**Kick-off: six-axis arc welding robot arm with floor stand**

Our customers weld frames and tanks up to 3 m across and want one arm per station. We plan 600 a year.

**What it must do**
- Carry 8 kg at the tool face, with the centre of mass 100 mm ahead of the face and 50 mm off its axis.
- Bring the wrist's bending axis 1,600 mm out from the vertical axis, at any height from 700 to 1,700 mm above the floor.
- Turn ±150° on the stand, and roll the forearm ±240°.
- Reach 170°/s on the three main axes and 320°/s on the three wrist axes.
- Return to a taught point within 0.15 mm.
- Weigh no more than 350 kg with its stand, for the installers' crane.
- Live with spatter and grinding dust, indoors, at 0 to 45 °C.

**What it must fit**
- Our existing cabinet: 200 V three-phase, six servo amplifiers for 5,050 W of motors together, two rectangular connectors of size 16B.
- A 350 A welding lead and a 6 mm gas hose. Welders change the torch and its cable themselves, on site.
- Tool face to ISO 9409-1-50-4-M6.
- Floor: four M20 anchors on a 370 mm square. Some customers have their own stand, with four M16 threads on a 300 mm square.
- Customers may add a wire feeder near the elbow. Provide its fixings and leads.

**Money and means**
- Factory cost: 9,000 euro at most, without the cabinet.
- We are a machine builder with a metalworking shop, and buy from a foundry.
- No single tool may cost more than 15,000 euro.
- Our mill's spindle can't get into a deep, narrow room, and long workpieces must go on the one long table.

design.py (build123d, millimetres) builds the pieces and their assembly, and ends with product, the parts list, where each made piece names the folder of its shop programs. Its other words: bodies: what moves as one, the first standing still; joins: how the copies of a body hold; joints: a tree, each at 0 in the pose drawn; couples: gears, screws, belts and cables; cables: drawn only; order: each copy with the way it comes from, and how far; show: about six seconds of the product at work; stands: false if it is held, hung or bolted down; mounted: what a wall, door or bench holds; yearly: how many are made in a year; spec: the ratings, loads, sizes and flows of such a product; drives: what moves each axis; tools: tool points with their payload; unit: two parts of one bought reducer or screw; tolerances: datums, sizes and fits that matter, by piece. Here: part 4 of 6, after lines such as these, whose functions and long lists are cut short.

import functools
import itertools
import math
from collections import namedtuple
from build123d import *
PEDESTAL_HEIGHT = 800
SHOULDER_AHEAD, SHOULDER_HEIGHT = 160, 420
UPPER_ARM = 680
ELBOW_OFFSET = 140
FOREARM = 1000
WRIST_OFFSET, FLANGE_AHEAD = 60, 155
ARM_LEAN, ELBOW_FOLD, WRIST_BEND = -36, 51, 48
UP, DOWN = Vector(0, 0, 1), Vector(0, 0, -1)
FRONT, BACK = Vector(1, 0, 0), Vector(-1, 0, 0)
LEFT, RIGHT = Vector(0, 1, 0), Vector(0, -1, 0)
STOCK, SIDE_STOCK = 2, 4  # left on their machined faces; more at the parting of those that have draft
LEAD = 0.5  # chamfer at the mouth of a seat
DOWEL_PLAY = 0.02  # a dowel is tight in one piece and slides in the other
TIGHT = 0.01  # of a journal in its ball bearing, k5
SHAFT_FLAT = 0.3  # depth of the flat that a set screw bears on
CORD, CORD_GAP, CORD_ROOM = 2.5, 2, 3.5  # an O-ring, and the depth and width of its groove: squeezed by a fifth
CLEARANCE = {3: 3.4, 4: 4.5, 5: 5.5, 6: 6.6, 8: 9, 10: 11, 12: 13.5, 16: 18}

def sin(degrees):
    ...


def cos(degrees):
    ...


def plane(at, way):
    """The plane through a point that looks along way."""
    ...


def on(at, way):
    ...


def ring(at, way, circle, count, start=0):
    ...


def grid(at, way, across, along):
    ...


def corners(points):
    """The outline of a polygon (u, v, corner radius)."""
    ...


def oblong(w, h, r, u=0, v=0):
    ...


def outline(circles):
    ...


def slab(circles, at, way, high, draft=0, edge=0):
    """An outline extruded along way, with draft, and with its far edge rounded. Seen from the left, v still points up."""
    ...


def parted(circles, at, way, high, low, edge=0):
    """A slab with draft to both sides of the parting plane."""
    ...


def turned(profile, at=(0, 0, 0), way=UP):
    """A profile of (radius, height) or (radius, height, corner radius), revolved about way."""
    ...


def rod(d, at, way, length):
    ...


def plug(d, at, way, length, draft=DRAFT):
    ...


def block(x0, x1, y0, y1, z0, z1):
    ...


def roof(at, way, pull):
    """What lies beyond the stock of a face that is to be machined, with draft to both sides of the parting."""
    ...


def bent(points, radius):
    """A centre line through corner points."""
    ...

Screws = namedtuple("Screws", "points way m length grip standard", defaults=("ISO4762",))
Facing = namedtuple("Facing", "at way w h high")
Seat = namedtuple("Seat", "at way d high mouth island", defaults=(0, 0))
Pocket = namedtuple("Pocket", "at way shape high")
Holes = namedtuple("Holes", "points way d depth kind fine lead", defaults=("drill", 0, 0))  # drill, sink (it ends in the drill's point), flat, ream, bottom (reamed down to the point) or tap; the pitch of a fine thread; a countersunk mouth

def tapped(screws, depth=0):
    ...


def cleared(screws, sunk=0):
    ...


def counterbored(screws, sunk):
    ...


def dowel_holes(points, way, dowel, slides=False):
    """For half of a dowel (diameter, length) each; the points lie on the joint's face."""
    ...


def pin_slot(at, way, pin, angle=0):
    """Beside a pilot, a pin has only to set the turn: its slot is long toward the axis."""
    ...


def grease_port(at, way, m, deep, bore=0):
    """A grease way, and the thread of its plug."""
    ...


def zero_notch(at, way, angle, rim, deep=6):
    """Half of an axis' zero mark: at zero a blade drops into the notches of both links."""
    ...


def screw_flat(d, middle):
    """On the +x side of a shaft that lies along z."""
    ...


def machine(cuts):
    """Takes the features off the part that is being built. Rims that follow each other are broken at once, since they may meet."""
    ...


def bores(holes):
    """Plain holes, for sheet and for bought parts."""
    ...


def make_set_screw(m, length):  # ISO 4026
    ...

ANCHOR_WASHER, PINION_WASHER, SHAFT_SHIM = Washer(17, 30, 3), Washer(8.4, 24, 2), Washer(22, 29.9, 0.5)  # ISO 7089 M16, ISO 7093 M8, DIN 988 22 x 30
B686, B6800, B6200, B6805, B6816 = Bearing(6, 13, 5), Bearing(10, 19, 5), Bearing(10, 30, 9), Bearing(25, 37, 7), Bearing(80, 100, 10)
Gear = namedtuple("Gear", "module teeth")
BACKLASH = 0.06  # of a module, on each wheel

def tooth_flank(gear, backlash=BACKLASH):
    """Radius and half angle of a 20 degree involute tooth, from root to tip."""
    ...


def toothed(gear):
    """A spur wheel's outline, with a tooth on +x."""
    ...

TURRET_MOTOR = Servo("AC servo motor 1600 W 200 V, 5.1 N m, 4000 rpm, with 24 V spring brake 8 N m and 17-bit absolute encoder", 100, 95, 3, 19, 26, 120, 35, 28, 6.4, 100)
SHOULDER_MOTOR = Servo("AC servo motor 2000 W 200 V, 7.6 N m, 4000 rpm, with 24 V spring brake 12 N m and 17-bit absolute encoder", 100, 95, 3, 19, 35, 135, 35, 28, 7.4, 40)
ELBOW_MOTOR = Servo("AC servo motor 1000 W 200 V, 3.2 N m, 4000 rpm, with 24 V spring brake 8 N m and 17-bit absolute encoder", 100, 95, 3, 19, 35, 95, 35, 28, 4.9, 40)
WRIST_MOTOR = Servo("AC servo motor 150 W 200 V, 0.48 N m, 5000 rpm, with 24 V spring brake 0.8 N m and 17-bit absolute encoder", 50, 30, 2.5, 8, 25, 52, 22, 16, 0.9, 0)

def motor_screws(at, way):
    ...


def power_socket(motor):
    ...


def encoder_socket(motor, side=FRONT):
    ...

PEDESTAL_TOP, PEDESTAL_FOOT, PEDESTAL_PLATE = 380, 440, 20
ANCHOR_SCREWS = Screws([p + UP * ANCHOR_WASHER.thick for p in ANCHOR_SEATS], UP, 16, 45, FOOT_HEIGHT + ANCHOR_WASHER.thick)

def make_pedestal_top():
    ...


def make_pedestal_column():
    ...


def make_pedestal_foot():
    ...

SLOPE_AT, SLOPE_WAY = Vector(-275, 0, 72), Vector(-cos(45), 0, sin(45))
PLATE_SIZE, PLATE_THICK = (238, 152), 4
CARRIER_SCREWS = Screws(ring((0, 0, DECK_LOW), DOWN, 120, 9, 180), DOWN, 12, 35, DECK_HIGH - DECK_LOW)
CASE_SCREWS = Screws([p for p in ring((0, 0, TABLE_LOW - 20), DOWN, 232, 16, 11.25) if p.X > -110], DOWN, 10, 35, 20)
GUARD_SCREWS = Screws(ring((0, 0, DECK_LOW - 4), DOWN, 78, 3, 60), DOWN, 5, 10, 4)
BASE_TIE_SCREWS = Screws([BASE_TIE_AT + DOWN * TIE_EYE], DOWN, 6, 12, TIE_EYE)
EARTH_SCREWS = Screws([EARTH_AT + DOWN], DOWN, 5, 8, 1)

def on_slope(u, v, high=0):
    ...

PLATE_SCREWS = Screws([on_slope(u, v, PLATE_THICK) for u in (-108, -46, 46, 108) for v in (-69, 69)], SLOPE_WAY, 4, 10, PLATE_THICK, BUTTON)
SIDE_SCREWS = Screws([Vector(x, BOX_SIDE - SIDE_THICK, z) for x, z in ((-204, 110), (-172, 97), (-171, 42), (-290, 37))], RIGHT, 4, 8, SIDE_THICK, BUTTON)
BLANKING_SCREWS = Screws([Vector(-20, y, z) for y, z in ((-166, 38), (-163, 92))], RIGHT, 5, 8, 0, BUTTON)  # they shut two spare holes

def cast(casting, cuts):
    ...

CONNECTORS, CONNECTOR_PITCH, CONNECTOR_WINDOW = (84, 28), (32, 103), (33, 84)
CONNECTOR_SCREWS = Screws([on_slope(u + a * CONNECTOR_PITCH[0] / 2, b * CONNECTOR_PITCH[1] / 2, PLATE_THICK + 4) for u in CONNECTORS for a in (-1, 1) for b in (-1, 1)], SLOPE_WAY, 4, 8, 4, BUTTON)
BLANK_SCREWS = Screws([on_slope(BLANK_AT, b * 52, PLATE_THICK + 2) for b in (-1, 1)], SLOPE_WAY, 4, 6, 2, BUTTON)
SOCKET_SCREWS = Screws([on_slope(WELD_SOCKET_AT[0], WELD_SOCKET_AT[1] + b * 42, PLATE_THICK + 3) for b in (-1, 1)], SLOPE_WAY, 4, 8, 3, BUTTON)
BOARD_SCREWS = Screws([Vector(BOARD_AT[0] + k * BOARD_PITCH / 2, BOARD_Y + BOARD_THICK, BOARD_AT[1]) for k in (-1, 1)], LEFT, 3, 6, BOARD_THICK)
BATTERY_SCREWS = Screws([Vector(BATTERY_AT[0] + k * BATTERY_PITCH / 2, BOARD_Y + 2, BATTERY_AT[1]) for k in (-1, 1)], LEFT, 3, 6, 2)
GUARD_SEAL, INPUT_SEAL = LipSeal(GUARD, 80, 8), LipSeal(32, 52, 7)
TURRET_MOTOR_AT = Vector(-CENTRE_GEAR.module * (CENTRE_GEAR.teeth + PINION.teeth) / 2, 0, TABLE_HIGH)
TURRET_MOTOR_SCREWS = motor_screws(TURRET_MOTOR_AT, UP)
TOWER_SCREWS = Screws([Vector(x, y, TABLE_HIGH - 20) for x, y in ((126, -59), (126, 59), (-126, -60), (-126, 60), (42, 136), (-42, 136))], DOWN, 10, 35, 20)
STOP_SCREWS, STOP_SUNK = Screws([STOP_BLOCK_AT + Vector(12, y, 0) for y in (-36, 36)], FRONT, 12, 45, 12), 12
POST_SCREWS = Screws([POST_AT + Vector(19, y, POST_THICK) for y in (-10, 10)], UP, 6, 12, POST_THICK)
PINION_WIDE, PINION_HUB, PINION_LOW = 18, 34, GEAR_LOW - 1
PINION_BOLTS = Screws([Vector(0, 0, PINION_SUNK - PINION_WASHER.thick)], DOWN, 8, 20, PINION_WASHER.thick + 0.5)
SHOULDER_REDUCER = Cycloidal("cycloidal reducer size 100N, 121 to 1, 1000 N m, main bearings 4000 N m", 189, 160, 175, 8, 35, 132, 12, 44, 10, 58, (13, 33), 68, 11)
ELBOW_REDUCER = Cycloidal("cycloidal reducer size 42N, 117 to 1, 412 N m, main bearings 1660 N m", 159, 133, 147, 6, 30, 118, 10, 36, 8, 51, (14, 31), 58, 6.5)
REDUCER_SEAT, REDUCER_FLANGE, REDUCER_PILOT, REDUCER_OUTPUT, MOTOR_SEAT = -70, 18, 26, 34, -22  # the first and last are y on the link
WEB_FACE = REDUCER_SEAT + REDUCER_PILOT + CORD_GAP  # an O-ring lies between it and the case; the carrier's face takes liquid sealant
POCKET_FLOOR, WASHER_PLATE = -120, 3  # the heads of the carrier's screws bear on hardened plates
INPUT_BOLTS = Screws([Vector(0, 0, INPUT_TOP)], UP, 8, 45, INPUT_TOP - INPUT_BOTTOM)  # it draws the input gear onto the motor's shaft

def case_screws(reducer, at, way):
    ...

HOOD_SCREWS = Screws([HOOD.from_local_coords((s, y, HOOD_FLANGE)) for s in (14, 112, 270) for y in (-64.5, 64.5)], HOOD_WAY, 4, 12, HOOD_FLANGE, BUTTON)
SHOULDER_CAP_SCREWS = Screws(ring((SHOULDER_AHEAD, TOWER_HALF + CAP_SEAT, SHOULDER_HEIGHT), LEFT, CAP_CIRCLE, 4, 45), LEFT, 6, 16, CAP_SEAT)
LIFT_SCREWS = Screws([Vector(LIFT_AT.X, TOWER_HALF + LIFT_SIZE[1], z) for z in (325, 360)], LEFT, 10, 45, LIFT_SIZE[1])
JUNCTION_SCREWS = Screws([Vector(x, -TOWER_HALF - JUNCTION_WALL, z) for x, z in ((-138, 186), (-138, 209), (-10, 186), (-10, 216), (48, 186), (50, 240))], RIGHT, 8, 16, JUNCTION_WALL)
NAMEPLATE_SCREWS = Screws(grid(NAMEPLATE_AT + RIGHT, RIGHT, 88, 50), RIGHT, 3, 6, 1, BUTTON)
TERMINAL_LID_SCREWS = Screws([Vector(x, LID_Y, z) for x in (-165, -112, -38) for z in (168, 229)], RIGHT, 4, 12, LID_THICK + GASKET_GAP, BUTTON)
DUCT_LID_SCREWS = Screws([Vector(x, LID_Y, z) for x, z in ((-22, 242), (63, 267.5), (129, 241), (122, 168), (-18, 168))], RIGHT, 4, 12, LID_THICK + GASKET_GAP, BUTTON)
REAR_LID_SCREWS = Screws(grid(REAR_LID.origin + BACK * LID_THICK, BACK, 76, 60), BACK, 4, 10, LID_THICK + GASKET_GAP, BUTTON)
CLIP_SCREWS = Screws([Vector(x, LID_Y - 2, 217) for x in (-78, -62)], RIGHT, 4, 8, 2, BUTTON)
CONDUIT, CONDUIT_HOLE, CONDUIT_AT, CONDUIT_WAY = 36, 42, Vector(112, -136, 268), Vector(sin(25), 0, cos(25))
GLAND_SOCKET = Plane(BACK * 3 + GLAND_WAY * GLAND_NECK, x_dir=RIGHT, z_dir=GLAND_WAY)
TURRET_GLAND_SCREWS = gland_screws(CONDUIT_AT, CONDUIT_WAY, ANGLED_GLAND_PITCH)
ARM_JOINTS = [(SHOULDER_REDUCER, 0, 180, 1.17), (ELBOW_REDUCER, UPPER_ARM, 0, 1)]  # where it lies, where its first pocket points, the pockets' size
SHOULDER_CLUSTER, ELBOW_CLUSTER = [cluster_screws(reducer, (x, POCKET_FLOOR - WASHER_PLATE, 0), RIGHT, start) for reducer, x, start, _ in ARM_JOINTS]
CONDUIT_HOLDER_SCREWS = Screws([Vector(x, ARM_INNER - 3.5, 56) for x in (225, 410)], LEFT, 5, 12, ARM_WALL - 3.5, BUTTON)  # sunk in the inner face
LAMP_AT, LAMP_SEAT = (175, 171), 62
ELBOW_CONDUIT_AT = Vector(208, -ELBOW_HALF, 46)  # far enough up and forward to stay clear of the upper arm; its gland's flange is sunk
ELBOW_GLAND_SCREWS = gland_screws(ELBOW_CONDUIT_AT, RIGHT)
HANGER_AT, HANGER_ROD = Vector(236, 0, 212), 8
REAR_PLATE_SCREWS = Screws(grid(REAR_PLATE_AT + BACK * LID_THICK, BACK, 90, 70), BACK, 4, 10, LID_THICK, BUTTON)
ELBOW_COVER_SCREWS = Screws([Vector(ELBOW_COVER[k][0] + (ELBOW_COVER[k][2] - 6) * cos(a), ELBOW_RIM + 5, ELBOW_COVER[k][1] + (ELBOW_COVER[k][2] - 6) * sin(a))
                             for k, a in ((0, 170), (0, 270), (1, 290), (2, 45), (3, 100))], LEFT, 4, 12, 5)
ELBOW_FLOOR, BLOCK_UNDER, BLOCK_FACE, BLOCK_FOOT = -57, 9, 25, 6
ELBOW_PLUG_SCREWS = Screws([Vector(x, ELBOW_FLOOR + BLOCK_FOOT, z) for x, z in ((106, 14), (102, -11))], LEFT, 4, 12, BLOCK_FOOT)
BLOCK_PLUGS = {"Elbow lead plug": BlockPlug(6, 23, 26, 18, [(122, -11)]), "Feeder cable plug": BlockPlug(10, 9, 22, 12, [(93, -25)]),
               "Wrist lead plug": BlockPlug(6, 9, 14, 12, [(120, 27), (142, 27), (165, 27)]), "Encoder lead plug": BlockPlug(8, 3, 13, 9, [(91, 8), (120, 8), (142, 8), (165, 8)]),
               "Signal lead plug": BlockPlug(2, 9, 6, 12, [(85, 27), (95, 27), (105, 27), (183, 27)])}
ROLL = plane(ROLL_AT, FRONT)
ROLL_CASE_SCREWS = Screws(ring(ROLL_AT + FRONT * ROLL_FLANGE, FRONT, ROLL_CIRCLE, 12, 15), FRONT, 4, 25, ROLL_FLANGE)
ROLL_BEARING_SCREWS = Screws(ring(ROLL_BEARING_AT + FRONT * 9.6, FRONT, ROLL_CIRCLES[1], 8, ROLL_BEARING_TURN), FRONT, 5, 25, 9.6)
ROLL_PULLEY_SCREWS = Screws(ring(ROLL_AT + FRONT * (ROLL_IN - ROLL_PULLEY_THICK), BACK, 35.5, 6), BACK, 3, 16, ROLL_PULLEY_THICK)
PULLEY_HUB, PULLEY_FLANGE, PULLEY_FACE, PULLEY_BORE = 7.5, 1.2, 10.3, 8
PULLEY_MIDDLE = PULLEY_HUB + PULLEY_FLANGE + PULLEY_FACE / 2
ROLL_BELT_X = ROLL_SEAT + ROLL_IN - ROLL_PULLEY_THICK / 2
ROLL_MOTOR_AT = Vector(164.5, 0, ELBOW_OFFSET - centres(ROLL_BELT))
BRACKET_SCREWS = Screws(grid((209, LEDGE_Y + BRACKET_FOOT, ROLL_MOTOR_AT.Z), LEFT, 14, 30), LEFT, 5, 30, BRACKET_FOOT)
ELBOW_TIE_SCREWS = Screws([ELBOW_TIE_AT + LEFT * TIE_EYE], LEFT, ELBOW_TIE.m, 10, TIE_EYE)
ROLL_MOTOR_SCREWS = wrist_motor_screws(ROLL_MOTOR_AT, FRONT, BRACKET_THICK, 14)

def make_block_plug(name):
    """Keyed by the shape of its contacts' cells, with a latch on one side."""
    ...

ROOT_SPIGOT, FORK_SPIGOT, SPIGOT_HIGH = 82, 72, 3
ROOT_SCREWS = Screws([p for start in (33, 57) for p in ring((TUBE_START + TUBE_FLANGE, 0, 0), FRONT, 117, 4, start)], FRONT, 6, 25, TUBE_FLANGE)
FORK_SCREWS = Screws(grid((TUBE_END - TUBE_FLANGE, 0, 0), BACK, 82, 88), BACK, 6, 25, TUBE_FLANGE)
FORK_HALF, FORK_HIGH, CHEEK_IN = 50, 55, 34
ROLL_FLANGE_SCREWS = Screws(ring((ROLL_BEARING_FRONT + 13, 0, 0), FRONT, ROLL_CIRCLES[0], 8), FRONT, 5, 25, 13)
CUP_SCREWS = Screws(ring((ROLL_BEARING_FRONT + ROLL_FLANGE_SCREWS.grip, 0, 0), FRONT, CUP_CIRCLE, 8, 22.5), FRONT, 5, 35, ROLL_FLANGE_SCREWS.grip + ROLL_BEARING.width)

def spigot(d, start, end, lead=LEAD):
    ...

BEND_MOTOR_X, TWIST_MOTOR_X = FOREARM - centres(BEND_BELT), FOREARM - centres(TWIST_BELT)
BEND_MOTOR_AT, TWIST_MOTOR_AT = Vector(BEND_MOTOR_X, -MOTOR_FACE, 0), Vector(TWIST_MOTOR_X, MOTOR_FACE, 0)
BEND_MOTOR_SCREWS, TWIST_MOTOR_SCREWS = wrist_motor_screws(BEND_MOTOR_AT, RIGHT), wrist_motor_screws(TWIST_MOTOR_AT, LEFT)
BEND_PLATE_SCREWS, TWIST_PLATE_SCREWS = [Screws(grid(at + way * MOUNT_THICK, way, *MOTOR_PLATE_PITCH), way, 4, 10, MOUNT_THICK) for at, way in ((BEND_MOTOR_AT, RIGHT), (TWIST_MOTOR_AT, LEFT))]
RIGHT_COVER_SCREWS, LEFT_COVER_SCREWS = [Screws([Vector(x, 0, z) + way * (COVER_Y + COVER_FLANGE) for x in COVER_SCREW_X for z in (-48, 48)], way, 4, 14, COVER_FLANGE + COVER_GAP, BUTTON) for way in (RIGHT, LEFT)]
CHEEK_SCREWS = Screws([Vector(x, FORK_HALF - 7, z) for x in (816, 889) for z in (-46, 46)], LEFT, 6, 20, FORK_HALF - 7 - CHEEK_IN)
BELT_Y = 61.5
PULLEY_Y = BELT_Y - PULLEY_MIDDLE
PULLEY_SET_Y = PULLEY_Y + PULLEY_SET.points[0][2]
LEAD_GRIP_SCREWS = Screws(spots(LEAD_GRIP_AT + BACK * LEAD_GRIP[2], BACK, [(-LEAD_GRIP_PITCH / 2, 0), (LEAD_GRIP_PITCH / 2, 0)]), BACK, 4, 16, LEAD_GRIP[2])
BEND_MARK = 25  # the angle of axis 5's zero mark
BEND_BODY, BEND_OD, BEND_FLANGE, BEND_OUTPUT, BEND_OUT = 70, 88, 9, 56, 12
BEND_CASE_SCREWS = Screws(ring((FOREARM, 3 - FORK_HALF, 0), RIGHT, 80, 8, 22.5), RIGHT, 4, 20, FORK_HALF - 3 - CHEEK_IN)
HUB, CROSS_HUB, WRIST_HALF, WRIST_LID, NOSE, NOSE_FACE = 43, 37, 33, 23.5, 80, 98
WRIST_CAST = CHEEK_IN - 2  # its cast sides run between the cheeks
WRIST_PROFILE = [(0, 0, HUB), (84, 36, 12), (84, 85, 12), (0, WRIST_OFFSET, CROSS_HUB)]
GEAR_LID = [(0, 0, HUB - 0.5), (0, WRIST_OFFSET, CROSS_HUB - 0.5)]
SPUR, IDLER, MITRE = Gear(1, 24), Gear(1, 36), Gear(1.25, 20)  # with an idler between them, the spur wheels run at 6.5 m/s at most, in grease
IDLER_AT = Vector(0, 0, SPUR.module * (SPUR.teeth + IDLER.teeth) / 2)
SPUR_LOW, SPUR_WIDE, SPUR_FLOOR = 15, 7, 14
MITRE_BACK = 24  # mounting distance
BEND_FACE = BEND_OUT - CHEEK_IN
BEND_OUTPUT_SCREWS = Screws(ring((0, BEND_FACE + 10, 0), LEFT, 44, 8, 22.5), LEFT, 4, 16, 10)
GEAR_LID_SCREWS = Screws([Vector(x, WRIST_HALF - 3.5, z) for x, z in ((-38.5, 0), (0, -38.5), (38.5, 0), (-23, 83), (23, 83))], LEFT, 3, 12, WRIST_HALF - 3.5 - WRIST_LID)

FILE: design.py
GEAR_LID_DOWELS, GEAR_LID_DOWEL = [Vector(-32, WRIST_LID, 34), Vector(32, WRIST_LID, 34)], (4, 10)
TWIST_REDUCER = "strain wave reducer, unit 17, 50 to 1, 16 N m, with crossed roller bearing"  # its sizes are those of no one maker
TWIST_PILOT, TWIST_FLANGE, TWIST_BODY, TWIST_LONG, TWIST_OUTPUT, TWIST_OUT = 60, 7, 62, 40, 36, 43
NOSE_AT = Vector(NOSE_FACE, 0, WRIST_OFFSET)
NOSE_CAP, NOSE_COLLAR, NOSE_CAP_LONG = 11, 74, 20
NOSE_SCREWS = Screws(grid(NOSE_AT + FRONT * (TWIST_FLANGE + NOSE_CAP), FRONT, 60, 60), FRONT, 5, 30, TWIST_FLANGE + NOSE_CAP)
# Each mitre gear is backed by a bearing, which sets its mesh and takes its thrust. The shim in front of the shaft's bearings is picked at assembly, for an end float of 0.05 to 0.1.
TWIST_PILOT_LONG, END_FLOAT, TWIST_FLAT = 12, 0.1, 3.2
TWIST_BEARINGS = (MITRE_BACK, NOSE_FACE - TWIST_PILOT_LONG - END_FLOAT - SHAFT_SHIM.thick - B6200.width)
CROSS = Vector(0, 0, WRIST_OFFSET)
WRIST_PORTS = [grease_port(CROSS + UP * CROSS_HUB, UP, 8, 24), grease_port((8.4, 4, -HUB), DOWN, 8, 21)]  # over the mitre gears, and under the drive gear
WRIST_CUTS = [
    Seat((0, BEND_FACE - 2, 0), RIGHT, BEND_OD + 3, WRIST_HALF + BEND_FACE), Seat((0, BEND_FACE, 0), RIGHT, BEND_OUTPUT + 0.02, 3, 2), zero_notch((0, -WRIST_CAST, 0), RIGHT, BEND_MARK, FORK_HIGH, 3),
    Pocket((0, WRIST_LID, 0), LEFT, oblong(104, 164, 11, -7, 27), WRIST_HALF - WRIST_LID + 1),
    Seat((0, SPUR_FLOOR, 0), LEFT, 56, WRIST_LID - SPUR_FLOOR + 0.5), Seat(IDLER_AT + LEFT * SPUR_FLOOR, LEFT, 42, WRIST_LID - SPUR_FLOOR + 0.5),
    *[cut for at, size in ((Vector(), B6800), (IDLER_AT, B686)) for floor in [at + LEFT * (SPUR_FLOOR - size.width)] for cut in (
        Seat(floor, LEFT, size.outside, size.width + 1, size.width), Seat(floor + RIGHT, LEFT, size.outside - 3, 2))],
    Seat(CROSS + RIGHT * (MITRE_BACK - 1), LEFT, 31, MITRE_BACK + WRIST_LID),
    Seat(CROSS + RIGHT * (MITRE_BACK + B6800.width), LEFT, B6800.outside, B6800.width + 2, B6800.width + 1), Seat(CROSS + RIGHT * (MITRE_BACK + B6800.width + 0.5), LEFT, 16, 1),
    counterbored(BEND_OUTPUT_SCREWS, SPUR_FLOOR - BEND_FACE - BEND_OUTPUT_SCREWS.grip), cleared(BEND_OUTPUT_SCREWS), tapped(GEAR_LID_SCREWS, 7), dowel_holes(GEAR_LID_DOWELS, LEFT, GEAR_LID_DOWEL),
    Facing(NOSE_AT, FRONT, 90, 90, SIDE_STOCK + 0.5),
    Seat(NOSE_AT + BACK * 13, FRONT, TWIST_PILOT + 0.02, 14, 13),
    Seat(CROSS + FRONT * 6, FRONT, 28, NOSE_FACE - 13 - 5),
    Seat(CROSS + FRONT * TWIST_BEARINGS[0], FRONT, B6200.outside, NOSE_FACE - 12 - TWIST_BEARINGS[0], NOSE_FACE - 13 - TWIST_BEARINGS[0]), tapped(NOSE_SCREWS),
]
WRIST_JIG_HOLES = [holes for port in WRIST_PORTS for holes in port]


def nose_section(half):
    return corners([(0, -half - 0.4, 150), (half, -half + 0.4, 12), (half, half - 0.4, 12), (0, half + 0.4, 150), (-half, half - 0.4, 12), (-half, -half + 0.4, 12)])


@functools.cache
def wrist_casting():
    with BuildPart() as outer:
        add(parted(WRIST_PROFILE, (0, 0, 0), LEFT, WRIST_CAST, WRIST_CAST, 2))
        add(slab(nose_section(NOSE / 2), CROSS + FRONT * 78, FRONT, NOSE_FACE + 5 - 78))
        add(slab(nose_section(NOSE / 2), CROSS + FRONT * 78, BACK, 14, 35))
        add(roof(NOSE_AT, FRONT, LEFT), mode=Mode.SUBTRACT)
        add([plug(52, (0, WRIST_HALF, 0), RIGHT, WRIST_HALF - SPUR_FLOOR - STOCK, 3), plug(70, (0, -WRIST_HALF, 0), LEFT, WRIST_HALF + BEND_FACE - 4, 3)], mode=Mode.SUBTRACT)
    return outer.part, []


def make_wrist_body():
    return cast(wrist_casting(), WRIST_CUTS + WRIST_JIG_HOLES)


STUB_END, DRIVE_BEARING = 44, 37  # the lid's face takes liquid sealant, and sealed bearings shut the gear room
GEAR_LID_CUTS = [
    Seat((0, CHEEK_IN + 1, 0), LEFT, 40, STUB_END - CHEEK_IN, 0, B6805.bore + TIGHT), Seat((0, WRIST_HALF, 0), LEFT, 200, STUB_END - WRIST_HALF + 1, 0, 28.5),
    counterbored(GEAR_LID_SCREWS, 3.5), cleared(GEAR_LID_SCREWS),
    Seat((0, STUB_END + 0.5, 0), RIGHT, 16, STUB_END - WRIST_LID + 1),
    Seat((0, DRIVE_BEARING + B6800.width + 0.1, 0), RIGHT, B6800.outside, DRIVE_BEARING + B6800.width + 1 - WRIST_LID, DRIVE_BEARING + B6800.width + 0.1 - WRIST_LID),
    *[cut for at, size in ((CROSS, B6800), (IDLER_AT, B686)) for floor in [at + LEFT * (MITRE_BACK + size.width + 0.1)] for cut in (
        Seat(floor, RIGHT, size.outside, 6.5, MITRE_BACK + size.width + 0.1 - WRIST_LID), Seat(floor + LEFT * 0.9, RIGHT, size.outside - 3, 1.5))],
    dowel_holes(GEAR_LID_DOWELS, RIGHT, GEAR_LID_DOWEL, True),
]


def make_gear_lid():
    return cast((slab(GEAR_LID, (0, WRIST_LID, 0), LEFT, STUB_END - WRIST_LID), []), GEAR_LID_CUTS)


def journal(d, start, end, lead_start=False, lead_end=False):
    r = d / 2
    return ([(r - LEAD, start), (r, start + LEAD)] if lead_start else [(r, start)]) + ([(r, end - LEAD), (r - LEAD, end)] if lead_end else [(r, end)])


SHOULDER_D = 12.5  # bears on the inner rings only
PRESSED = B6800.bore + TIGHT
MITRE_SET = Holes([(10, 0, MITRE_BACK - 5.5)], FRONT, 4, 6, "tap")
DRIVE_SHAFT = [*journal(PRESSED, SPUR_FLOOR - B6800.width, SPUR_FLOOR, True), *journal(SHOULDER_D, SPUR_FLOOR, SPUR_LOW), *journal(SPUR.teeth + 2, SPUR_LOW, SPUR_LOW + SPUR_WIDE),
               *journal(SHOULDER_D, SPUR_LOW + SPUR_WIDE, DRIVE_BEARING), *journal(PRESSED, DRIVE_BEARING, STUB_END, False, True), *journal(PULLEY_BORE, STUB_END, BELT_Y + 6, False, True)]
CROSS_SHAFT = [*journal(PRESSED, -MITRE_BACK - B6800.width, -7, True), *journal(SHOULDER_D, -7, SPUR_LOW), *journal(SPUR.teeth + 2, SPUR_LOW, SPUR_LOW + SPUR_WIDE),
               *journal(SHOULDER_D, SPUR_LOW + SPUR_WIDE, MITRE_BACK), *journal(PRESSED, MITRE_BACK, MITRE_BACK + B6800.width, False, True)]
IDLER_SHAFT = [*journal(B686.bore + TIGHT / 2, SPUR_FLOOR - B686.width, SPUR_FLOOR, True), *journal(8, SPUR_FLOOR, SPUR_LOW), *journal(IDLER.teeth + 2, SPUR_LOW, SPUR_LOW + SPUR_WIDE),
               *journal(8, SPUR_LOW + SPUR_WIDE, MITRE_BACK), *journal(B686.bore + TIGHT / 2, MITRE_BACK, MITRE_BACK + B686.width, False, True)]
DRIVE_FLAT, CROSS_FLAT = screw_flat(PULLEY_BORE, PULLEY_SET_Y), screw_flat(B6800.bore, -MITRE_SET.points[0][2])
TWIST_SHAFT = [*journal(PRESSED, 9, TWIST_BEARINGS[0] + B6200.width, True), *journal(14, TWIST_BEARINGS[0] + B6200.width, TWIST_BEARINGS[1]),
               *journal(PRESSED, TWIST_BEARINGS[1], TWIST_BEARINGS[1] + B6200.width, False, True), *journal(8, TWIST_BEARINGS[1] + B6200.width, NOSE_FACE - 1, False, True)]
TWIST_SHAFT_CUTS = [Pocket((TWIST_FLAT, 0, NOSE_FACE - 4), FRONT, oblong(24, 13, 4.5), 2), Pocket((B6200.bore / 2 - SHAFT_FLAT, 0, MITRE_SET.points[0][2]), FRONT, oblong(24, 8, 3.5), 2)]
SPACER_PROFILE = [(B6200.outside / 2 - 3, 0), (B6200.outside / 2 - 0.1, 0), *[(r, TWIST_BEARINGS[1] - TWIST_BEARINGS[0] - B6200.width - 0.1) for r in (B6200.outside / 2 - 0.1, B6200.outside / 2 - 3)]]


def closed(profile):
    return [(0, profile[0][1]), *profile, (0, profile[-1][1])]


def gear_shaft(profile, gear, *flats):
    with BuildPart() as shaft:
        add(turned(closed([(min(r, gear.teeth / 2 - 3), z) for r, z in profile])))
        extrude(Plane.XY.offset(SPUR_LOW) * toothed(gear), amount=SPUR_WIDE)
        machine(flats)
    return shaft.part


def make_twist_drive_gear():
    return gear_shaft(DRIVE_SHAFT, SPUR, DRIVE_FLAT)


def make_twist_idler():
    return gear_shaft(IDLER_SHAFT, IDLER)


def make_twist_cross_gear():
    return gear_shaft(CROSS_SHAFT, SPUR, CROSS_FLAT)


def make_twist_shaft():
    return cast((turned(closed(TWIST_SHAFT)), []), TWIST_SHAFT_CUTS)


def make_bearing_spacer():
    with BuildPart() as sleeve:
        add(turned(SPACER_PROFILE))
    return sleeve.part


@functools.cache
def make_mitre_gear():
    """The pitch cones meet at the origin. The teeth are those of the equal spur wheel, laid on the back cone."""
    r, m, toe = MITRE.module * MITRE.teeth / 2, MITRE.module, 0.72
    flank = tooth_flank(Gear(m, MITRE.teeth / cos(45)), 3 * BACKLASH)
    rim = [(at * cos(45), 2 * r - at * sin(45), side * half / cos(45)) for side, points in ((-1, flank), (1, flank[::-1])) for at, half in points]
    flat = [(across * r / along * math.cos(turn + k * 2 * math.pi / MITRE.teeth), across * r / along * math.sin(turn + k * 2 * math.pi / MITRE.teeth)) for k in range(MITRE.teeth) for across, along, turn in rim]
    with BuildPart() as gear:
        for share in (0.6, 1.2):
            with BuildSketch(Plane.XY.offset(share * r)):
                Polygon(*[(share * u, share * v) for u, v in flat], align=None)
        loft(ruled=True)
        add(turned([(0, toe * (r + 1.2 * m)), (toe * (r - 1.2 * m), toe * (r + 1.2 * m)), (toe * (r + m), toe * (r - m)), (r + m, r - m), (r - 1.6 * m, r + 1.6 * m), (0, r + 1.6 * m)]), mode=Mode.INTERSECT)
        add(turned([(0, r + m), (10, r + m), (10, MITRE_BACK - 1.5), (SHOULDER_D / 2, MITRE_BACK - 1.5), (SHOULDER_D / 2, MITRE_BACK), (0, MITRE_BACK)]))
        Hole((PRESSED + TIGHT) / 2)
        add(bores(MITRE_SET), mode=Mode.SUBTRACT)
    return gear.part


TWIST_OUTPUT_HOLES = Holes(ring((0, 0, TWIST_OUT), UP, 22, 6), UP, 4, 9, "tap")
NOSE_HOLES = Holes(grid((0, 0, 0), DOWN, 60, 60), DOWN, CLEARANCE[5], NOSE_CAP + 0.5)


def make_twist_reducer_case():
    with BuildPart() as case:
        add(slab(oblong(NOSE - 1, NOSE - 1, 12), (0, 0, 0), UP, TWIST_FLANGE))
        add(turned([(0, -TWIST_PILOT_LONG), *spigot(TWIST_PILOT, -TWIST_PILOT_LONG, 1), (TWIST_BODY / 2, 1), (TWIST_BODY / 2, TWIST_LONG), (0, TWIST_LONG)]))
        add(turned([(0, -TWIST_PILOT_LONG), (11, -TWIST_PILOT_LONG), (11, -9.2), (21.7, -9.2), (21.7, 27), (24.2, 27), (24.2, 37.2), (TWIST_OUTPUT / 2 + 0.2, 37.2), (TWIST_OUTPUT / 2 + 0.2, TWIST_LONG), (0, TWIST_LONG)]), mode=Mode.SUBTRACT)
        add(bores(NOSE_HOLES._replace(depth=TWIST_FLANGE)), mode=Mode.SUBTRACT)
    return case.part


def make_twist_reducer_output():
    """The flexspline's cup and the bearing's inner ring. The unit holds its wave generator endwise."""
    with BuildPart() as cup:
        add(turned([(20.7, -8), (21.5, -8), (21.5, 27.2), (24, 27.2), (24, 37), (TWIST_OUTPUT / 2, 37), (TWIST_OUTPUT / 2, TWIST_OUT), (0, TWIST_OUT), (0, 24), (19, 24), (19, 0.2), (20.7, 0.2)]))
        add(bores(TWIST_OUTPUT_HOLES), mode=Mode.SUBTRACT)
    return cup.part


def make_twist_wave_generator():
    with BuildPart() as generator:
        add(turned([(4, -12), (7.5, -12), (7.5, -7), (20.5, -7), (20.5, 0), (4, 0)]))
        add(block(TWIST_FLAT + 0.02, 5, -3, 3, -8, 0))  # slides on the shaft, and drives by its flat
    return generator.part


NOSE_CAP_SHAPE = oblong(NOSE, NOSE, 12)
NOSE_CAP_CUTS = [Seat((0, 0, NOSE_CAP), UP, 124, NOSE_CAP_LONG - NOSE_CAP + 0.5, 0, NOSE_COLLAR), Seat((0, 0, -0.5), UP, TWIST_BODY + 0.2, NOSE_CAP_LONG + 1, NOSE_CAP_LONG + 0.5),
                 Holes([p + UP * NOSE_CAP for p in NOSE_HOLES.points], UP, *NOSE_HOLES[2:]), zero_notch((0, 0, NOSE_CAP_LONG), UP, -90, NOSE_COLLAR / 2)]


def make_nose_cap():
    return cast((slab(NOSE_CAP_SHAPE, (0, 0, 0), UP, NOSE_CAP_LONG), []), NOSE_CAP_CUTS)


# ---------------------------------------------------------------- tool flange and torch: z out of the flange's face
# The face follows ISO 9409-1-50-4-M6, but the rim's h8 is still missing among the tolerances
TOOL_FLANGE, TOOL_CIRCLE, TOOL_PILOT, TOOL_RECESS, TOOL_PIN = 63, 50, 31.5, 6.5, (6, 12)
TOOL_BACK = NOSE_FACE + TWIST_OUT - FLANGE_AHEAD
TOOL_SCREWS = Screws(ring((0, 0, TOOL_BACK + 3), UP, 22, 6), UP, 4, 10, 3)
TOOL_PIN_AT = Vector(TOOL_CIRCLE / 2, 0, 0)
ADAPTER, ADAPTER_LONG = 64, 20
ADAPTER_SCREWS = Screws(ring((0, 0, 9), UP, TOOL_CIRCLE, 4, 45), UP, 6, 20, 9)
TOOL_FLANGE_PROFILE = [(0, TOOL_BACK), (TWIST_OUTPUT / 2 + 0.01, TOOL_BACK), (TWIST_OUTPUT / 2 + 0.01, TOOL_BACK - 2), (TOOL_FLANGE / 2 - LEAD, TOOL_BACK - 2), (TOOL_FLANGE / 2, TOOL_BACK - 2 + LEAD),
                       (TOOL_FLANGE / 2, -LEAD), (TOOL_FLANGE / 2 - LEAD, 0), (TOOL_PILOT / 2 + LEAD, 0), (TOOL_PILOT / 2, -LEAD), (TOOL_PILOT / 2, -TOOL_RECESS), (0, -TOOL_RECESS)]
TOOL_FLANGE_CUTS = [counterbored(TOOL_SCREWS, -TOOL_BACK - TOOL_RECESS - TOOL_SCREWS.grip), cleared(TOOL_SCREWS), tapped(ADAPTER_SCREWS, 2 - TOOL_BACK), dowel_holes([TOOL_PIN_AT], UP, TOOL_PIN),
                    zero_notch((0, 0, 0), UP, 180, TOOL_FLANGE / 2)]


def make_tool_flange():
    return cast((turned(TOOL_FLANGE_PROFILE), []), TOOL_FLANGE_CUTS)


HOLDER, HOLDER_END, HOLDER_NOSE, HOLDER_NOSE_END = 90, 66, 72, 88
HOLDER_SCREWS = Screws(ring((0, 0, ADAPTER_LONG + 8), UP, 38, 4), UP, 5, 16, 8)
# From the flange to the torch, each piece has a pilot and a pin, so that the tool point comes back after a change
HOLDER_PILOT, BAR_PILOT, TORCH_PIN = 24, 16, (4, 10)
HOLDER_PIN_AT, BAR_PIN_AT = Vector(0, 27, ADAPTER_LONG), Vector(21, 12, HOLDER_NOSE_END)
ADAPTER_PROFILE = [(0, -5), (TOOL_PILOT / 2 - 0.02 - LEAD, -5), (TOOL_PILOT / 2 - 0.02, LEAD - 5), (TOOL_PILOT / 2 - 0.02, 0), (ADAPTER / 2 - LEAD, 0), (ADAPTER / 2, LEAD), (ADAPTER / 2, ADAPTER_LONG),
                   (HOLDER_PILOT / 2 - 0.02, ADAPTER_LONG), (HOLDER_PILOT / 2 - 0.02, ADAPTER_LONG + SPIGOT_HIGH - LEAD), (HOLDER_PILOT / 2 - 0.02 - LEAD, ADAPTER_LONG + SPIGOT_HIGH), (0, ADAPTER_LONG + SPIGOT_HIGH)]
ADAPTER_CUTS = [counterbored(ADAPTER_SCREWS, ADAPTER_LONG - ADAPTER_SCREWS.grip), cleared(ADAPTER_SCREWS), tapped(HOLDER_SCREWS, 9), dowel_holes([TOOL_PIN_AT], DOWN, TOOL_PIN, True), dowel_holes([HOLDER_PIN_AT], UP, TORCH_PIN)]


def make_holder_adapter():
    return cast((turned(ADAPTER_PROFILE), []), ADAPTER_CUTS)


def make_safety_holder():
    with BuildPart() as holder:
        add(turned([(0, ADAPTER_LONG), (HOLDER / 2, ADAPTER_LONG, 3), (HOLDER / 2, HOLDER_END, 3), (0, HOLDER_END)]))
        add(bores(cleared(HOLDER_SCREWS)) + bores(counterbored(HOLDER_SCREWS, HOLDER_END)), mode=Mode.SUBTRACT)
        add([rod(HOLDER_PILOT, (0, 0, ADAPTER_LONG), UP, SPIGOT_HIGH + 1), pin_slot(HOLDER_PIN_AT, UP, TORCH_PIN, 90)], mode=Mode.SUBTRACT)
    return holder.part


BAR_THICK, BAR_WIDE, CLAMP_AT, CLAMP_BORE, CLAMP_WIDE, CLAMP_GAP = 20, 40, 168, 34, 60, 1
BAR_SCREWS = Screws(grid((0, 0, HOLDER_NOSE_END + BAR_THICK - 6), UP, 20, 20), UP, 5, 25, BAR_THICK - 6)
HOLDER_HOLES = tapped(BAR_SCREWS)


def make_holder_nose():
    with BuildPart() as nose:
        add(turned([(0, HOLDER_END), (HOLDER_NOSE / 2, HOLDER_END), (HOLDER_NOSE / 2 - 4, HOLDER_NOSE_END, 4), (0, HOLDER_NOSE_END)]))
        add(rod(BAR_PILOT - 0.04, (0, 0, HOLDER_NOSE_END), UP, SPIGOT_HIGH))
        add(bores(HOLDER_HOLES) + bores(counterbored(HOLDER_SCREWS, HOLDER_END)) + bores(dowel_holes([BAR_PIN_AT], UP, TORCH_PIN, True)), mode=Mode.SUBTRACT)
    return nose.part


CLAMP_MIDDLE = HOLDER_NOSE_END + BAR_THICK / 2
CLAMP_SCREWS = Screws([Vector(CLAMP_AT + 24, y, CLAMP_MIDDLE) for y in (-23, 23)], FRONT, 6, 35, 24 + CLAMP_GAP / 2)
TORCH_BAR = corners([(-20, -BAR_WIDE / 2, 4), (120, -BAR_WIDE / 2, 20), (140, -CLAMP_WIDE / 2, 6), (CLAMP_AT - CLAMP_GAP / 2, -CLAMP_WIDE / 2, 0.5), (CLAMP_AT - CLAMP_GAP / 2, CLAMP_WIDE / 2, 0.5),
                     (140, CLAMP_WIDE / 2, 6), (120, BAR_WIDE / 2, 20), (-20, BAR_WIDE / 2, 4)])
TORCH_CAP = corners([(CLAMP_AT + CLAMP_GAP / 2, -CLAMP_WIDE / 2, 0.5), (CLAMP_AT + 24, -CLAMP_WIDE / 2, 1), (CLAMP_AT + 24, CLAMP_WIDE / 2, 1), (CLAMP_AT + CLAMP_GAP / 2, CLAMP_WIDE / 2, 0.5)])
CLAMP_SEAT = Seat((CLAMP_AT, 0, HOLDER_NOSE_END - 0.5), UP, CLAMP_BORE, BAR_THICK + 1, BAR_THICK + 0.5)
# The torch's body is live. Only its insulating bush touches the clamp, and a peg moulded on the bush sets its turn and height
TORCH_PEG_AT, TORCH_PEG, TORCH_PEG_LONG, BUSH_COLLAR, BUSH_COLLAR_THICK = Vector(CLAMP_AT - CLAMP_BORE / 2, 0, CLAMP_MIDDLE), 6, 4, 42, 2.5
TORCH_BAR_CUTS = [CLAMP_SEAT, counterbored(BAR_SCREWS, 6), cleared(BAR_SCREWS), tapped(CLAMP_SCREWS), Holes([TORCH_PEG_AT], FRONT, TORCH_PEG, TORCH_PEG_LONG + 1, "ream"),
                  Seat((0, 0, HOLDER_NOSE_END + SPIGOT_HIGH + 1), DOWN, BAR_PILOT, SPIGOT_HIGH + 2, SPIGOT_HIGH + 1), dowel_holes([BAR_PIN_AT], DOWN, TORCH_PIN)]
TORCH_CAP_CUTS = [CLAMP_SEAT, cleared(CLAMP_SCREWS)]


def make_torch_bracket():
    return cast((slab(TORCH_BAR, (0, 0, HOLDER_NOSE_END), UP, BAR_THICK), []), TORCH_BAR_CUTS)


def make_torch_clamp():
    return cast((slab(TORCH_CAP, (0, 0, HOLDER_NOSE_END), UP, BAR_THICK), []), TORCH_CAP_CUTS)


TORCH = "air-cooled MIG welding torch 350 A"
TORCH_WAIST, TORCH_LEAN, NECK_BEND, NECK_LONG, NOZZLE_AT, TIP_AT = 24, 14, 21, 165, 88, 182
TORCH_AT, TORCH_WAY = Vector(CLAMP_AT, 0, CLAMP_MIDDLE), Vector(-sin(TORCH_LEAN), 0, cos(TORCH_LEAN))
NECK_AT, NECK_WAY = TORCH_AT + TORCH_WAY * NECK_LONG, Vector(-sin(TORCH_LEAN + NECK_BEND), 0, cos(TORCH_LEAN + NECK_BEND))
HANDLE_START, HANDLE_END = 92, 168  # back from the clamp


def make_torch_body():
    with BuildPart() as body:
        path = bent([TORCH_AT, NECK_AT, NECK_AT + NECK_WAY * NOZZLE_AT], 120)
        sweep(plane(TORCH_AT, TORCH_WAY) * outline(oblong(22, 22, 10.9)), path)
        add(turned([(0, -HANDLE_START), (15, -HANDLE_START), (15, -22), (TORCH_WAIST / 2, -18), (TORCH_WAIST / 2, 18), (14, 22), (14, 44), (0, 44)], TORCH_AT, TORCH_WAY))
    return body.part


def make_torch_bush():
    r, collar, half = CLAMP_BORE / 2, BUSH_COLLAR / 2, BAR_THICK / 2 + 0.2
    end = half + BUSH_COLLAR_THICK
    with BuildPart() as bush:
        add(turned([(0, -end), (collar, -end), (collar, -half), (r, -half), (r, half), (collar, half), (collar, end), (0, end)], TORCH_AT))
        add(turned(closed(spigot(TORCH_PEG - DOWEL_PLAY, -TORCH_PEG_LONG, 1)), TORCH_PEG_AT, FRONT))
        add(rod(TORCH_WAIST, TORCH_AT - TORCH_WAY * BAR_THICK, TORCH_WAY, 2 * BAR_THICK), mode=Mode.SUBTRACT)
    return bush.part


def make_torch_handle():
    with BuildPart() as handle:
        add(turned([(0, HANDLE_START), (22, HANDLE_START, 4), (24, 130), (20, HANDLE_END, 4), (0, HANDLE_END)], TORCH_AT, -TORCH_WAY))
        add(plane(TORCH_AT - TORCH_WAY * 104, -TORCH_WAY) * block(-14, 14, 0, 48, 0, 26))  # inching switch
    return handle.part

def make_torch_tip():
    with BuildPart() as tip:
        add(turned([(0, NOZZLE_AT), (10, NOZZLE_AT), (10, 112), (7, 116), (7, 148), (6, 150), (6, TIP_AT - 4), (3, TIP_AT), (0, TIP_AT)], NECK_AT, NECK_WAY))
    return tip.part


# The torch cable's hanger swivels on the elbow housing; with no feeder fitted, the cable's plug hangs from it.
TORCH_CABLE = 23
SWIVEL_STUD, SWIVEL_SET = Holes([(0, 0, 0)], UP, 8, 10), Holes([(0, -11, 34)], RIGHT, 5, 8, "tap")
HANGER_PATH = [HANGER_AT + UP * 24, Vector(HANGER_AT.X, 0, 282), Vector(330, -18, 304), Vector(636, -92, 180), Vector(722, -100, 180)]
HANGER_BEND = 30
HANGER_CLAMP_WAY = (HANGER_PATH[-1] - HANGER_PATH[-2]).normalized()
HANGER_CLAMP_AT, HANGER_DROP = HANGER_PATH[-1] - HANGER_CLAMP_WAY * 20, 20
POWER_PLUG_AT, POWER_PLUG_WAY, POWER_PLUG_LONG = Vector(453, -240, -253), Vector(-0.21, -0.14, -0.97).normalized(), 160
FEEDER_PLUG_AT, FEEDER_PLUG_WAY = Vector(-181, -10, 121), Vector(0.5, 0, -0.87).normalized()


def make_swivel_stud():
    with BuildPart() as stud:
        add(turned([(0, -SWIVEL_STUD.depth), (4, -SWIVEL_STUD.depth), (4, 0), (11, 0), (11, 7), (4, 7), (4, 14), (7, 14), (7, 19), (0, 19)]))
    return stud.part


def make_swivel_head():
    with BuildPart() as head:
        add(turned([(4.1, 7.1), (11, 7.1), (11, 44, 2), (HANGER_ROD / 2, 44), (HANGER_ROD / 2, 24), (0, 24), (0, 19.1), (7.1, 19.1), (7.1, 13.9), (4.1, 13.9)]))
        add(bores(SWIVEL_SET), mode=Mode.SUBTRACT)
    return head.part


def make_hanger_rod():
    with BuildPart() as hanger:
        sweep(Plane(HANGER_PATH[0]) * Face(Wire.make_circle(HANGER_ROD / 2)), bent(HANGER_PATH, HANGER_BEND))
    return hanger.part


def make_hanger_clamp():
    with BuildPart() as clamp:
        with BuildSketch():
            Circle(HANGER_ROD / 2 + 4)
            with Locations((0, -HANGER_DROP)):
                Circle(TORCH_CABLE / 2 + 5)
                Circle(TORCH_CABLE / 2 + 1, mode=Mode.SUBTRACT)
            Circle(HANGER_ROD / 2, mode=Mode.SUBTRACT)
        extrude(amount=12, both=True)
        with BuildSketch(Plane.XY.offset(-9), Plane.XY.offset(3)):  # two bands
            with Locations((0, -HANGER_DROP)):
                Circle(TORCH_CABLE / 2 + 6.5)
                Circle(TORCH_CABLE / 2 + 4, mode=Mode.SUBTRACT)
            Circle(HANGER_ROD / 2 + 1, mode=Mode.SUBTRACT)
        extrude(amount=6)
        add([block(-4, 4, 6, 18, -12, 12), rod(9, (-9, 13, 0), FRONT, 18)])  # the lugs, and the screw that draws them together
    return clamp.part


def make_power_plug():
    with BuildPart() as shell:
        add(turned([(0, 0), (19, 0, 3), (20, 70), (17, 76), (19, 132, 3), (0, 132)]))
    return shell.part


def make_power_pin():
    with BuildPart() as pin:
        add(turned([(0, 132), (16, 132), (16, 150), (9, 152), (9, POWER_PLUG_LONG), (0, POWER_PLUG_LONG)]))
    return pin.part


def make_feeder_plug():
    with BuildPart() as shell:
        add(turned([(0, -28), (12, -28), (19, -12), (21, -10), (21, 20, 3), (16, 22), (16, 28), (0, 28)]))
        add([rod(6, p, UP, 34) for p in ring((0, 0, -13), UP, 45, 10)], mode=Mode.SUBTRACT)  # flutes of the coupling ring
    return shell.part


# ---------------------------------------------------------------- the links' frames
BASE, TURRET = Pos(0, 0, PEDESTAL_HEIGHT), Pos(0, 0, PEDESTAL_HEIGHT)
ARM = TURRET * Pos(SHOULDER_AHEAD, 0, SHOULDER_HEIGHT) * Rot(0, ARM_LEAN - 90, 0)
ELBOW = ARM * Pos(UPPER_ARM, 0, 0) * Rot(0, 90 + ELBOW_FOLD, 0)
FORE = ELBOW * Pos(0, 0, ELBOW_OFFSET)
WRIST = FORE * Pos(FOREARM, 0, 0) * Rot(0, WRIST_BEND, 0)
FLANGE = WRIST * Pos(FLANGE_AHEAD, 0, WRIST_OFFSET) * Rot(0, 90, 0) * Rot(0, 0, 180)

SHOULDER_AXIS = TURRET * Pos(SHOULDER_AHEAD, 0, SHOULDER_HEIGHT)
REDUCER_PLACE, MOTOR_PLACE = on((0, REDUCER_SEAT, 0), RIGHT), on((0, MOTOR_SEAT, 0), RIGHT)
CASE_RING_PLACE, INPUT_SEAL_PLACE = on((0, WEB_FACE - CORD_GAP / 2, 0), RIGHT), on((0, WEB_FACE + INPUT_SEAL.wide + LEAD, 0), RIGHT)
MOTOR_1, MOTOR_2, MOTOR_3 = TURRET * on(TURRET_MOTOR_AT, DOWN), SHOULDER_AXIS * MOTOR_PLACE * Rot(0, 0, 180), ELBOW * MOTOR_PLACE
INPUT_2, INPUT_3 = SHOULDER_AXIS * REDUCER_PLACE * Rot(0, 0, 180), ELBOW * REDUCER_PLACE
# The large motors, and the ways in which their power and encoder leads leave them.
PLUGGED = [(MOTOR_1, TURRET_MOTOR, RIGHT, RIGHT), (MOTOR_2, SHOULDER_MOTOR, LEFT, UP), (MOTOR_3, ELBOW_MOTOR, DOWN, UP)]
MOTOR_PLUGS = [place * Location(Plane(power_socket(motor), x_dir=way, z_dir=FRONT)) for place, motor, way, _ in PLUGGED]
ENCODER_PLUGS = [place * Location(Plane(encoder_socket(motor), x_dir=way, z_dir=FRONT)) for place, motor, _, way in PLUGGED]
MOTOR_4, MOTOR_5, MOTOR_6 = WRIST_MOTORS = ELBOW * on(ROLL_MOTOR_AT, FRONT), FORE * on(BEND_MOTOR_AT, RIGHT), FORE * on(TWIST_MOTOR_AT, LEFT)
WRIST_MOTOR_PLUGS, WRIST_ENCODER_PLUGS = [[place * Location(Plane(encoder_socket(WRIST_MOTOR, side), x_dir=way, z_dir=side)) for place, way in zip(WRIST_MOTORS, (FRONT, UP, UP))] for side in (LEFT, RIGHT)]
PINION_PLACE = TURRET * Pos(TURRET_MOTOR_AT.X, 0, PINION_LOW)
ROLL_UNIT, BEND_UNIT, TWIST_UNIT = ELBOW * Location(ROLL), FORE * on((FOREARM, -CHEEK_IN, 0), LEFT), WRIST * on(NOSE_AT, FRONT)
DRIVE_GEAR_PLACE = WRIST * on((0, 0, 0), LEFT)
PULLEYS = [ELBOW * on((ROLL_BELT_X - PULLEY_MIDDLE, 0, ROLL_MOTOR_AT.Z), FRONT), FORE * on((BEND_MOTOR_X, -PULLEY_Y, 0), RIGHT), FORE * on((TWIST_MOTOR_X, PULLEY_Y, 0), LEFT),
           FORE * on((FOREARM, -PULLEY_Y, 0), RIGHT), DRIVE_GEAR_PLACE * Pos(0, 0, PULLEY_Y)]
MITRES = [WRIST * on(CROSS, RIGHT), WRIST * on(CROSS, FRONT) * Rot(0, 0, 180 / MITRE.teeth)]
GEAR_BEARINGS = [WRIST * on((0, y, z), LEFT) for y, z in ((SPUR_FLOOR - B6800.width, 0), (DRIVE_BEARING, 0), (-MITRE_BACK - B6800.width, WRIST_OFFSET), (MITRE_BACK, WRIST_OFFSET))]
IDLER_BEARINGS = [WRIST * on(IDLER_AT + LEFT * y, LEFT) for y in (SPUR_FLOOR - B686.width, MITRE_BACK)]
SHAFT_BEARINGS = [WRIST * on(CROSS + FRONT * x, FRONT) for x in TWIST_BEARINGS]
CHEEK_BEARING = WRIST * on((0, CHEEK_IN + 1, 0), LEFT)
LAMPS = [ELBOW * on(Vector(LAMP_AT[0], 0, LAMP_AT[1]) + way * LAMP_SEAT, way) for way in (RIGHT, LEFT)]
CONNECTOR_PLACES = [BASE * on(on_slope(u, 0, PLATE_THICK), SLOPE_WAY) for u in CONNECTORS]
TURRET_GLAND, ELBOW_GLAND = TURRET * on(CONDUIT_AT, CONDUIT_WAY) * Location(GLAND_SOCKET), ELBOW * on(ELBOW_CONDUIT_AT, RIGHT) * Rot(0, 0, 90)
WASHER_PLATES = [[ARM * on((x, POCKET_FLOOR, 0), RIGHT) * Rot(0, 0, start + 120 * k) for k in range(3)] for _, x, start, _ in ARM_JOINTS]
SWIVEL = ELBOW * Pos(HANGER_AT)
HANGER_CLAMP = ELBOW * Location(Plane(HANGER_CLAMP_AT, x_dir=UP.cross(HANGER_CLAMP_WAY), z_dir=HANGER_CLAMP_WAY))
POWER_PLUG = ELBOW * Location(Plane(POWER_PLUG_AT, z_dir=POWER_PLUG_WAY))
FEEDER_PLUG = ELBOW * Location(Plane(FEEDER_PLUG_AT, z_dir=FEEDER_PLUG_WAY))


def plugged(name):
    return [ELBOW * on((x, BLOCK_FACE, z), LEFT) * make_block_plug(name) for x, z in BLOCK_PLUGS[name].places]


def set_screw(frame, holes, shaft, length, flat=0):
    """Driven in until its tip bears on the shaft."""
    start = Vector(holes.points[0])
    return frame * on(start + holes.way * (shaft / 2 - flat + length - start.dot(holes.way)), holes.way) * make_set_screw(holes.d, length)


# Each set of screws, and the frame of the link that it lies in.
SCREWS = {
    "Anchor screw": (BASE, ANCHOR_SCREWS), "Carrier screw": (BASE, CARRIER_SCREWS), "Guard tube screw": (BASE, GUARD_SCREWS), "Connector plate screw": (BASE, PLATE_SCREWS),
    "Connector screw": (BASE, CONNECTOR_SCREWS), "Blank plate screw": (BASE, BLANK_SCREWS), "Socket screw": (BASE, SOCKET_SCREWS), "Battery cover screw": (BASE, SIDE_SCREWS),
    "Board screw": (BASE, BOARD_SCREWS), "Battery screw": (BASE, BATTERY_SCREWS), "Blanking screw": (BASE, BLANKING_SCREWS), "Earth screw": (BASE, EARTH_SCREWS),
    "Base tie screw": (BASE, BASE_TIE_SCREWS), "Post screw": (TURRET, POST_SCREWS), "Turret gland screw": (TURRET, TURRET_GLAND_SCREWS),
    "Pinion bolt, thread lock": (PINION_PLACE, PINION_BOLTS), "Shoulder input bolt, thread lock": (INPUT_2, INPUT_BOLTS), "Elbow input bolt, thread lock": (INPUT_3, INPUT_BOLTS),
    "Stop block screw": (TURRET, STOP_SCREWS), "Turntable screw": (TURRET, CASE_SCREWS), "Tower screw": (TURRET, TOWER_SCREWS), "Turret motor screw, thread lock": (TURRET, TURRET_MOTOR_SCREWS), "Hood screw": (TURRET, HOOD_SCREWS),
    "Shoulder case screw": (SHOULDER_AXIS, case_screws(SHOULDER_REDUCER, (0, REDUCER_SEAT, 0), RIGHT)), "Shoulder motor screw": (SHOULDER_AXIS, motor_screws((0, MOTOR_SEAT, 0), LEFT)),
    "Shoulder cap screw": (TURRET, SHOULDER_CAP_SCREWS), "Lifting bar screw": (TURRET, LIFT_SCREWS), "Nameplate screw": (TURRET, NAMEPLATE_SCREWS), "Junction box screw": (TURRET, JUNCTION_SCREWS),
    "Terminal lid screw": (TURRET, TERMINAL_LID_SCREWS), "Duct lid screw": (TURRET, DUCT_LID_SCREWS), "Rear lid screw": (TURRET, REAR_LID_SCREWS), "Clip screw": (TURRET, CLIP_SCREWS),
    "Large shoulder screw": (ARM, SHOULDER_CLUSTER[0]), "Small shoulder screw": (ARM, SHOULDER_CLUSTER[1]), "Large elbow screw": (ARM, ELBOW_CLUSTER[0]), "Small elbow screw": (ARM, ELBOW_CLUSTER[1]),
    "Conduit holder screw": (ARM, CONDUIT_HOLDER_SCREWS), "Elbow gland screw": (ELBOW, ELBOW_GLAND_SCREWS), "Elbow tie screw": (ELBOW, ELBOW_TIE_SCREWS), "Roll bearing screw, thread lock": (ELBOW, ROLL_BEARING_SCREWS),
    "Elbow case screw": (ELBOW, case_screws(ELBOW_REDUCER, (0, REDUCER_SEAT, 0), RIGHT)), "Elbow motor screw": (ELBOW, motor_screws((0, MOTOR_SEAT, 0), LEFT)),
    "Elbow cover screw": (ELBOW, ELBOW_COVER_SCREWS), "Rear plate screw": (ELBOW, REAR_PLATE_SCREWS), "Elbow plug screw": (ELBOW, ELBOW_PLUG_SCREWS), "Roll case screw, thread lock": (ELBOW, ROLL_CASE_SCREWS),
    "Roll pulley screw, thread lock": (ELBOW, ROLL_PULLEY_SCREWS), "Roll motor screw, thread lock": (ELBOW, ROLL_MOTOR_SCREWS), "Bracket screw, thread lock": (ELBOW, BRACKET_SCREWS),
    "Cup screw, thread lock": (FORE, CUP_SCREWS), "Lead grip screw": (FORE, LEAD_GRIP_SCREWS),
    "Roll flange screw": (FORE, ROLL_FLANGE_SCREWS), "Root screw": (FORE, ROOT_SCREWS), "Fork screw": (FORE, FORK_SCREWS), "Cheek screw": (FORE, CHEEK_SCREWS),
    "Bend motor screw, thread lock": (FORE, BEND_MOTOR_SCREWS), "Twist motor screw, thread lock": (FORE, TWIST_MOTOR_SCREWS), "Bend plate screw, thread lock": (FORE, BEND_PLATE_SCREWS), "Twist plate screw, thread lock": (FORE, TWIST_PLATE_SCREWS),
    "Right cover screw": (FORE, RIGHT_COVER_SCREWS), "Left cover screw": (FORE, LEFT_COVER_SCREWS), "Bend case screw": (FORE, BEND_CASE_SCREWS),
    "Bend output screw": (WRIST, BEND_OUTPUT_SCREWS), "Gear lid screw": (WRIST, GEAR_LID_SCREWS), "Nose screw": (WRIST, NOSE_SCREWS),
    "Tool flange screw, thread lock": (FLANGE, TOOL_SCREWS), "Adapter screw": (FLANGE, ADAPTER_SCREWS), "Holder screw": (FLANGE, HOLDER_SCREWS), "Torch bracket screw": (FLANGE, BAR_SCREWS),
    "Torch clamp screw": (FLANGE, CLAMP_SCREWS),
}

if __name__ == "__main__":
    assembly = Compound(children=[
        Location() * make_pedestal_foot(),  # Pedestal foot-1
        Pos(0, 0, PEDESTAL_PLATE) * make_pedestal_column(),  # Pedestal column-1
        BASE * make_pedestal_top(),  # Pedestal top-1
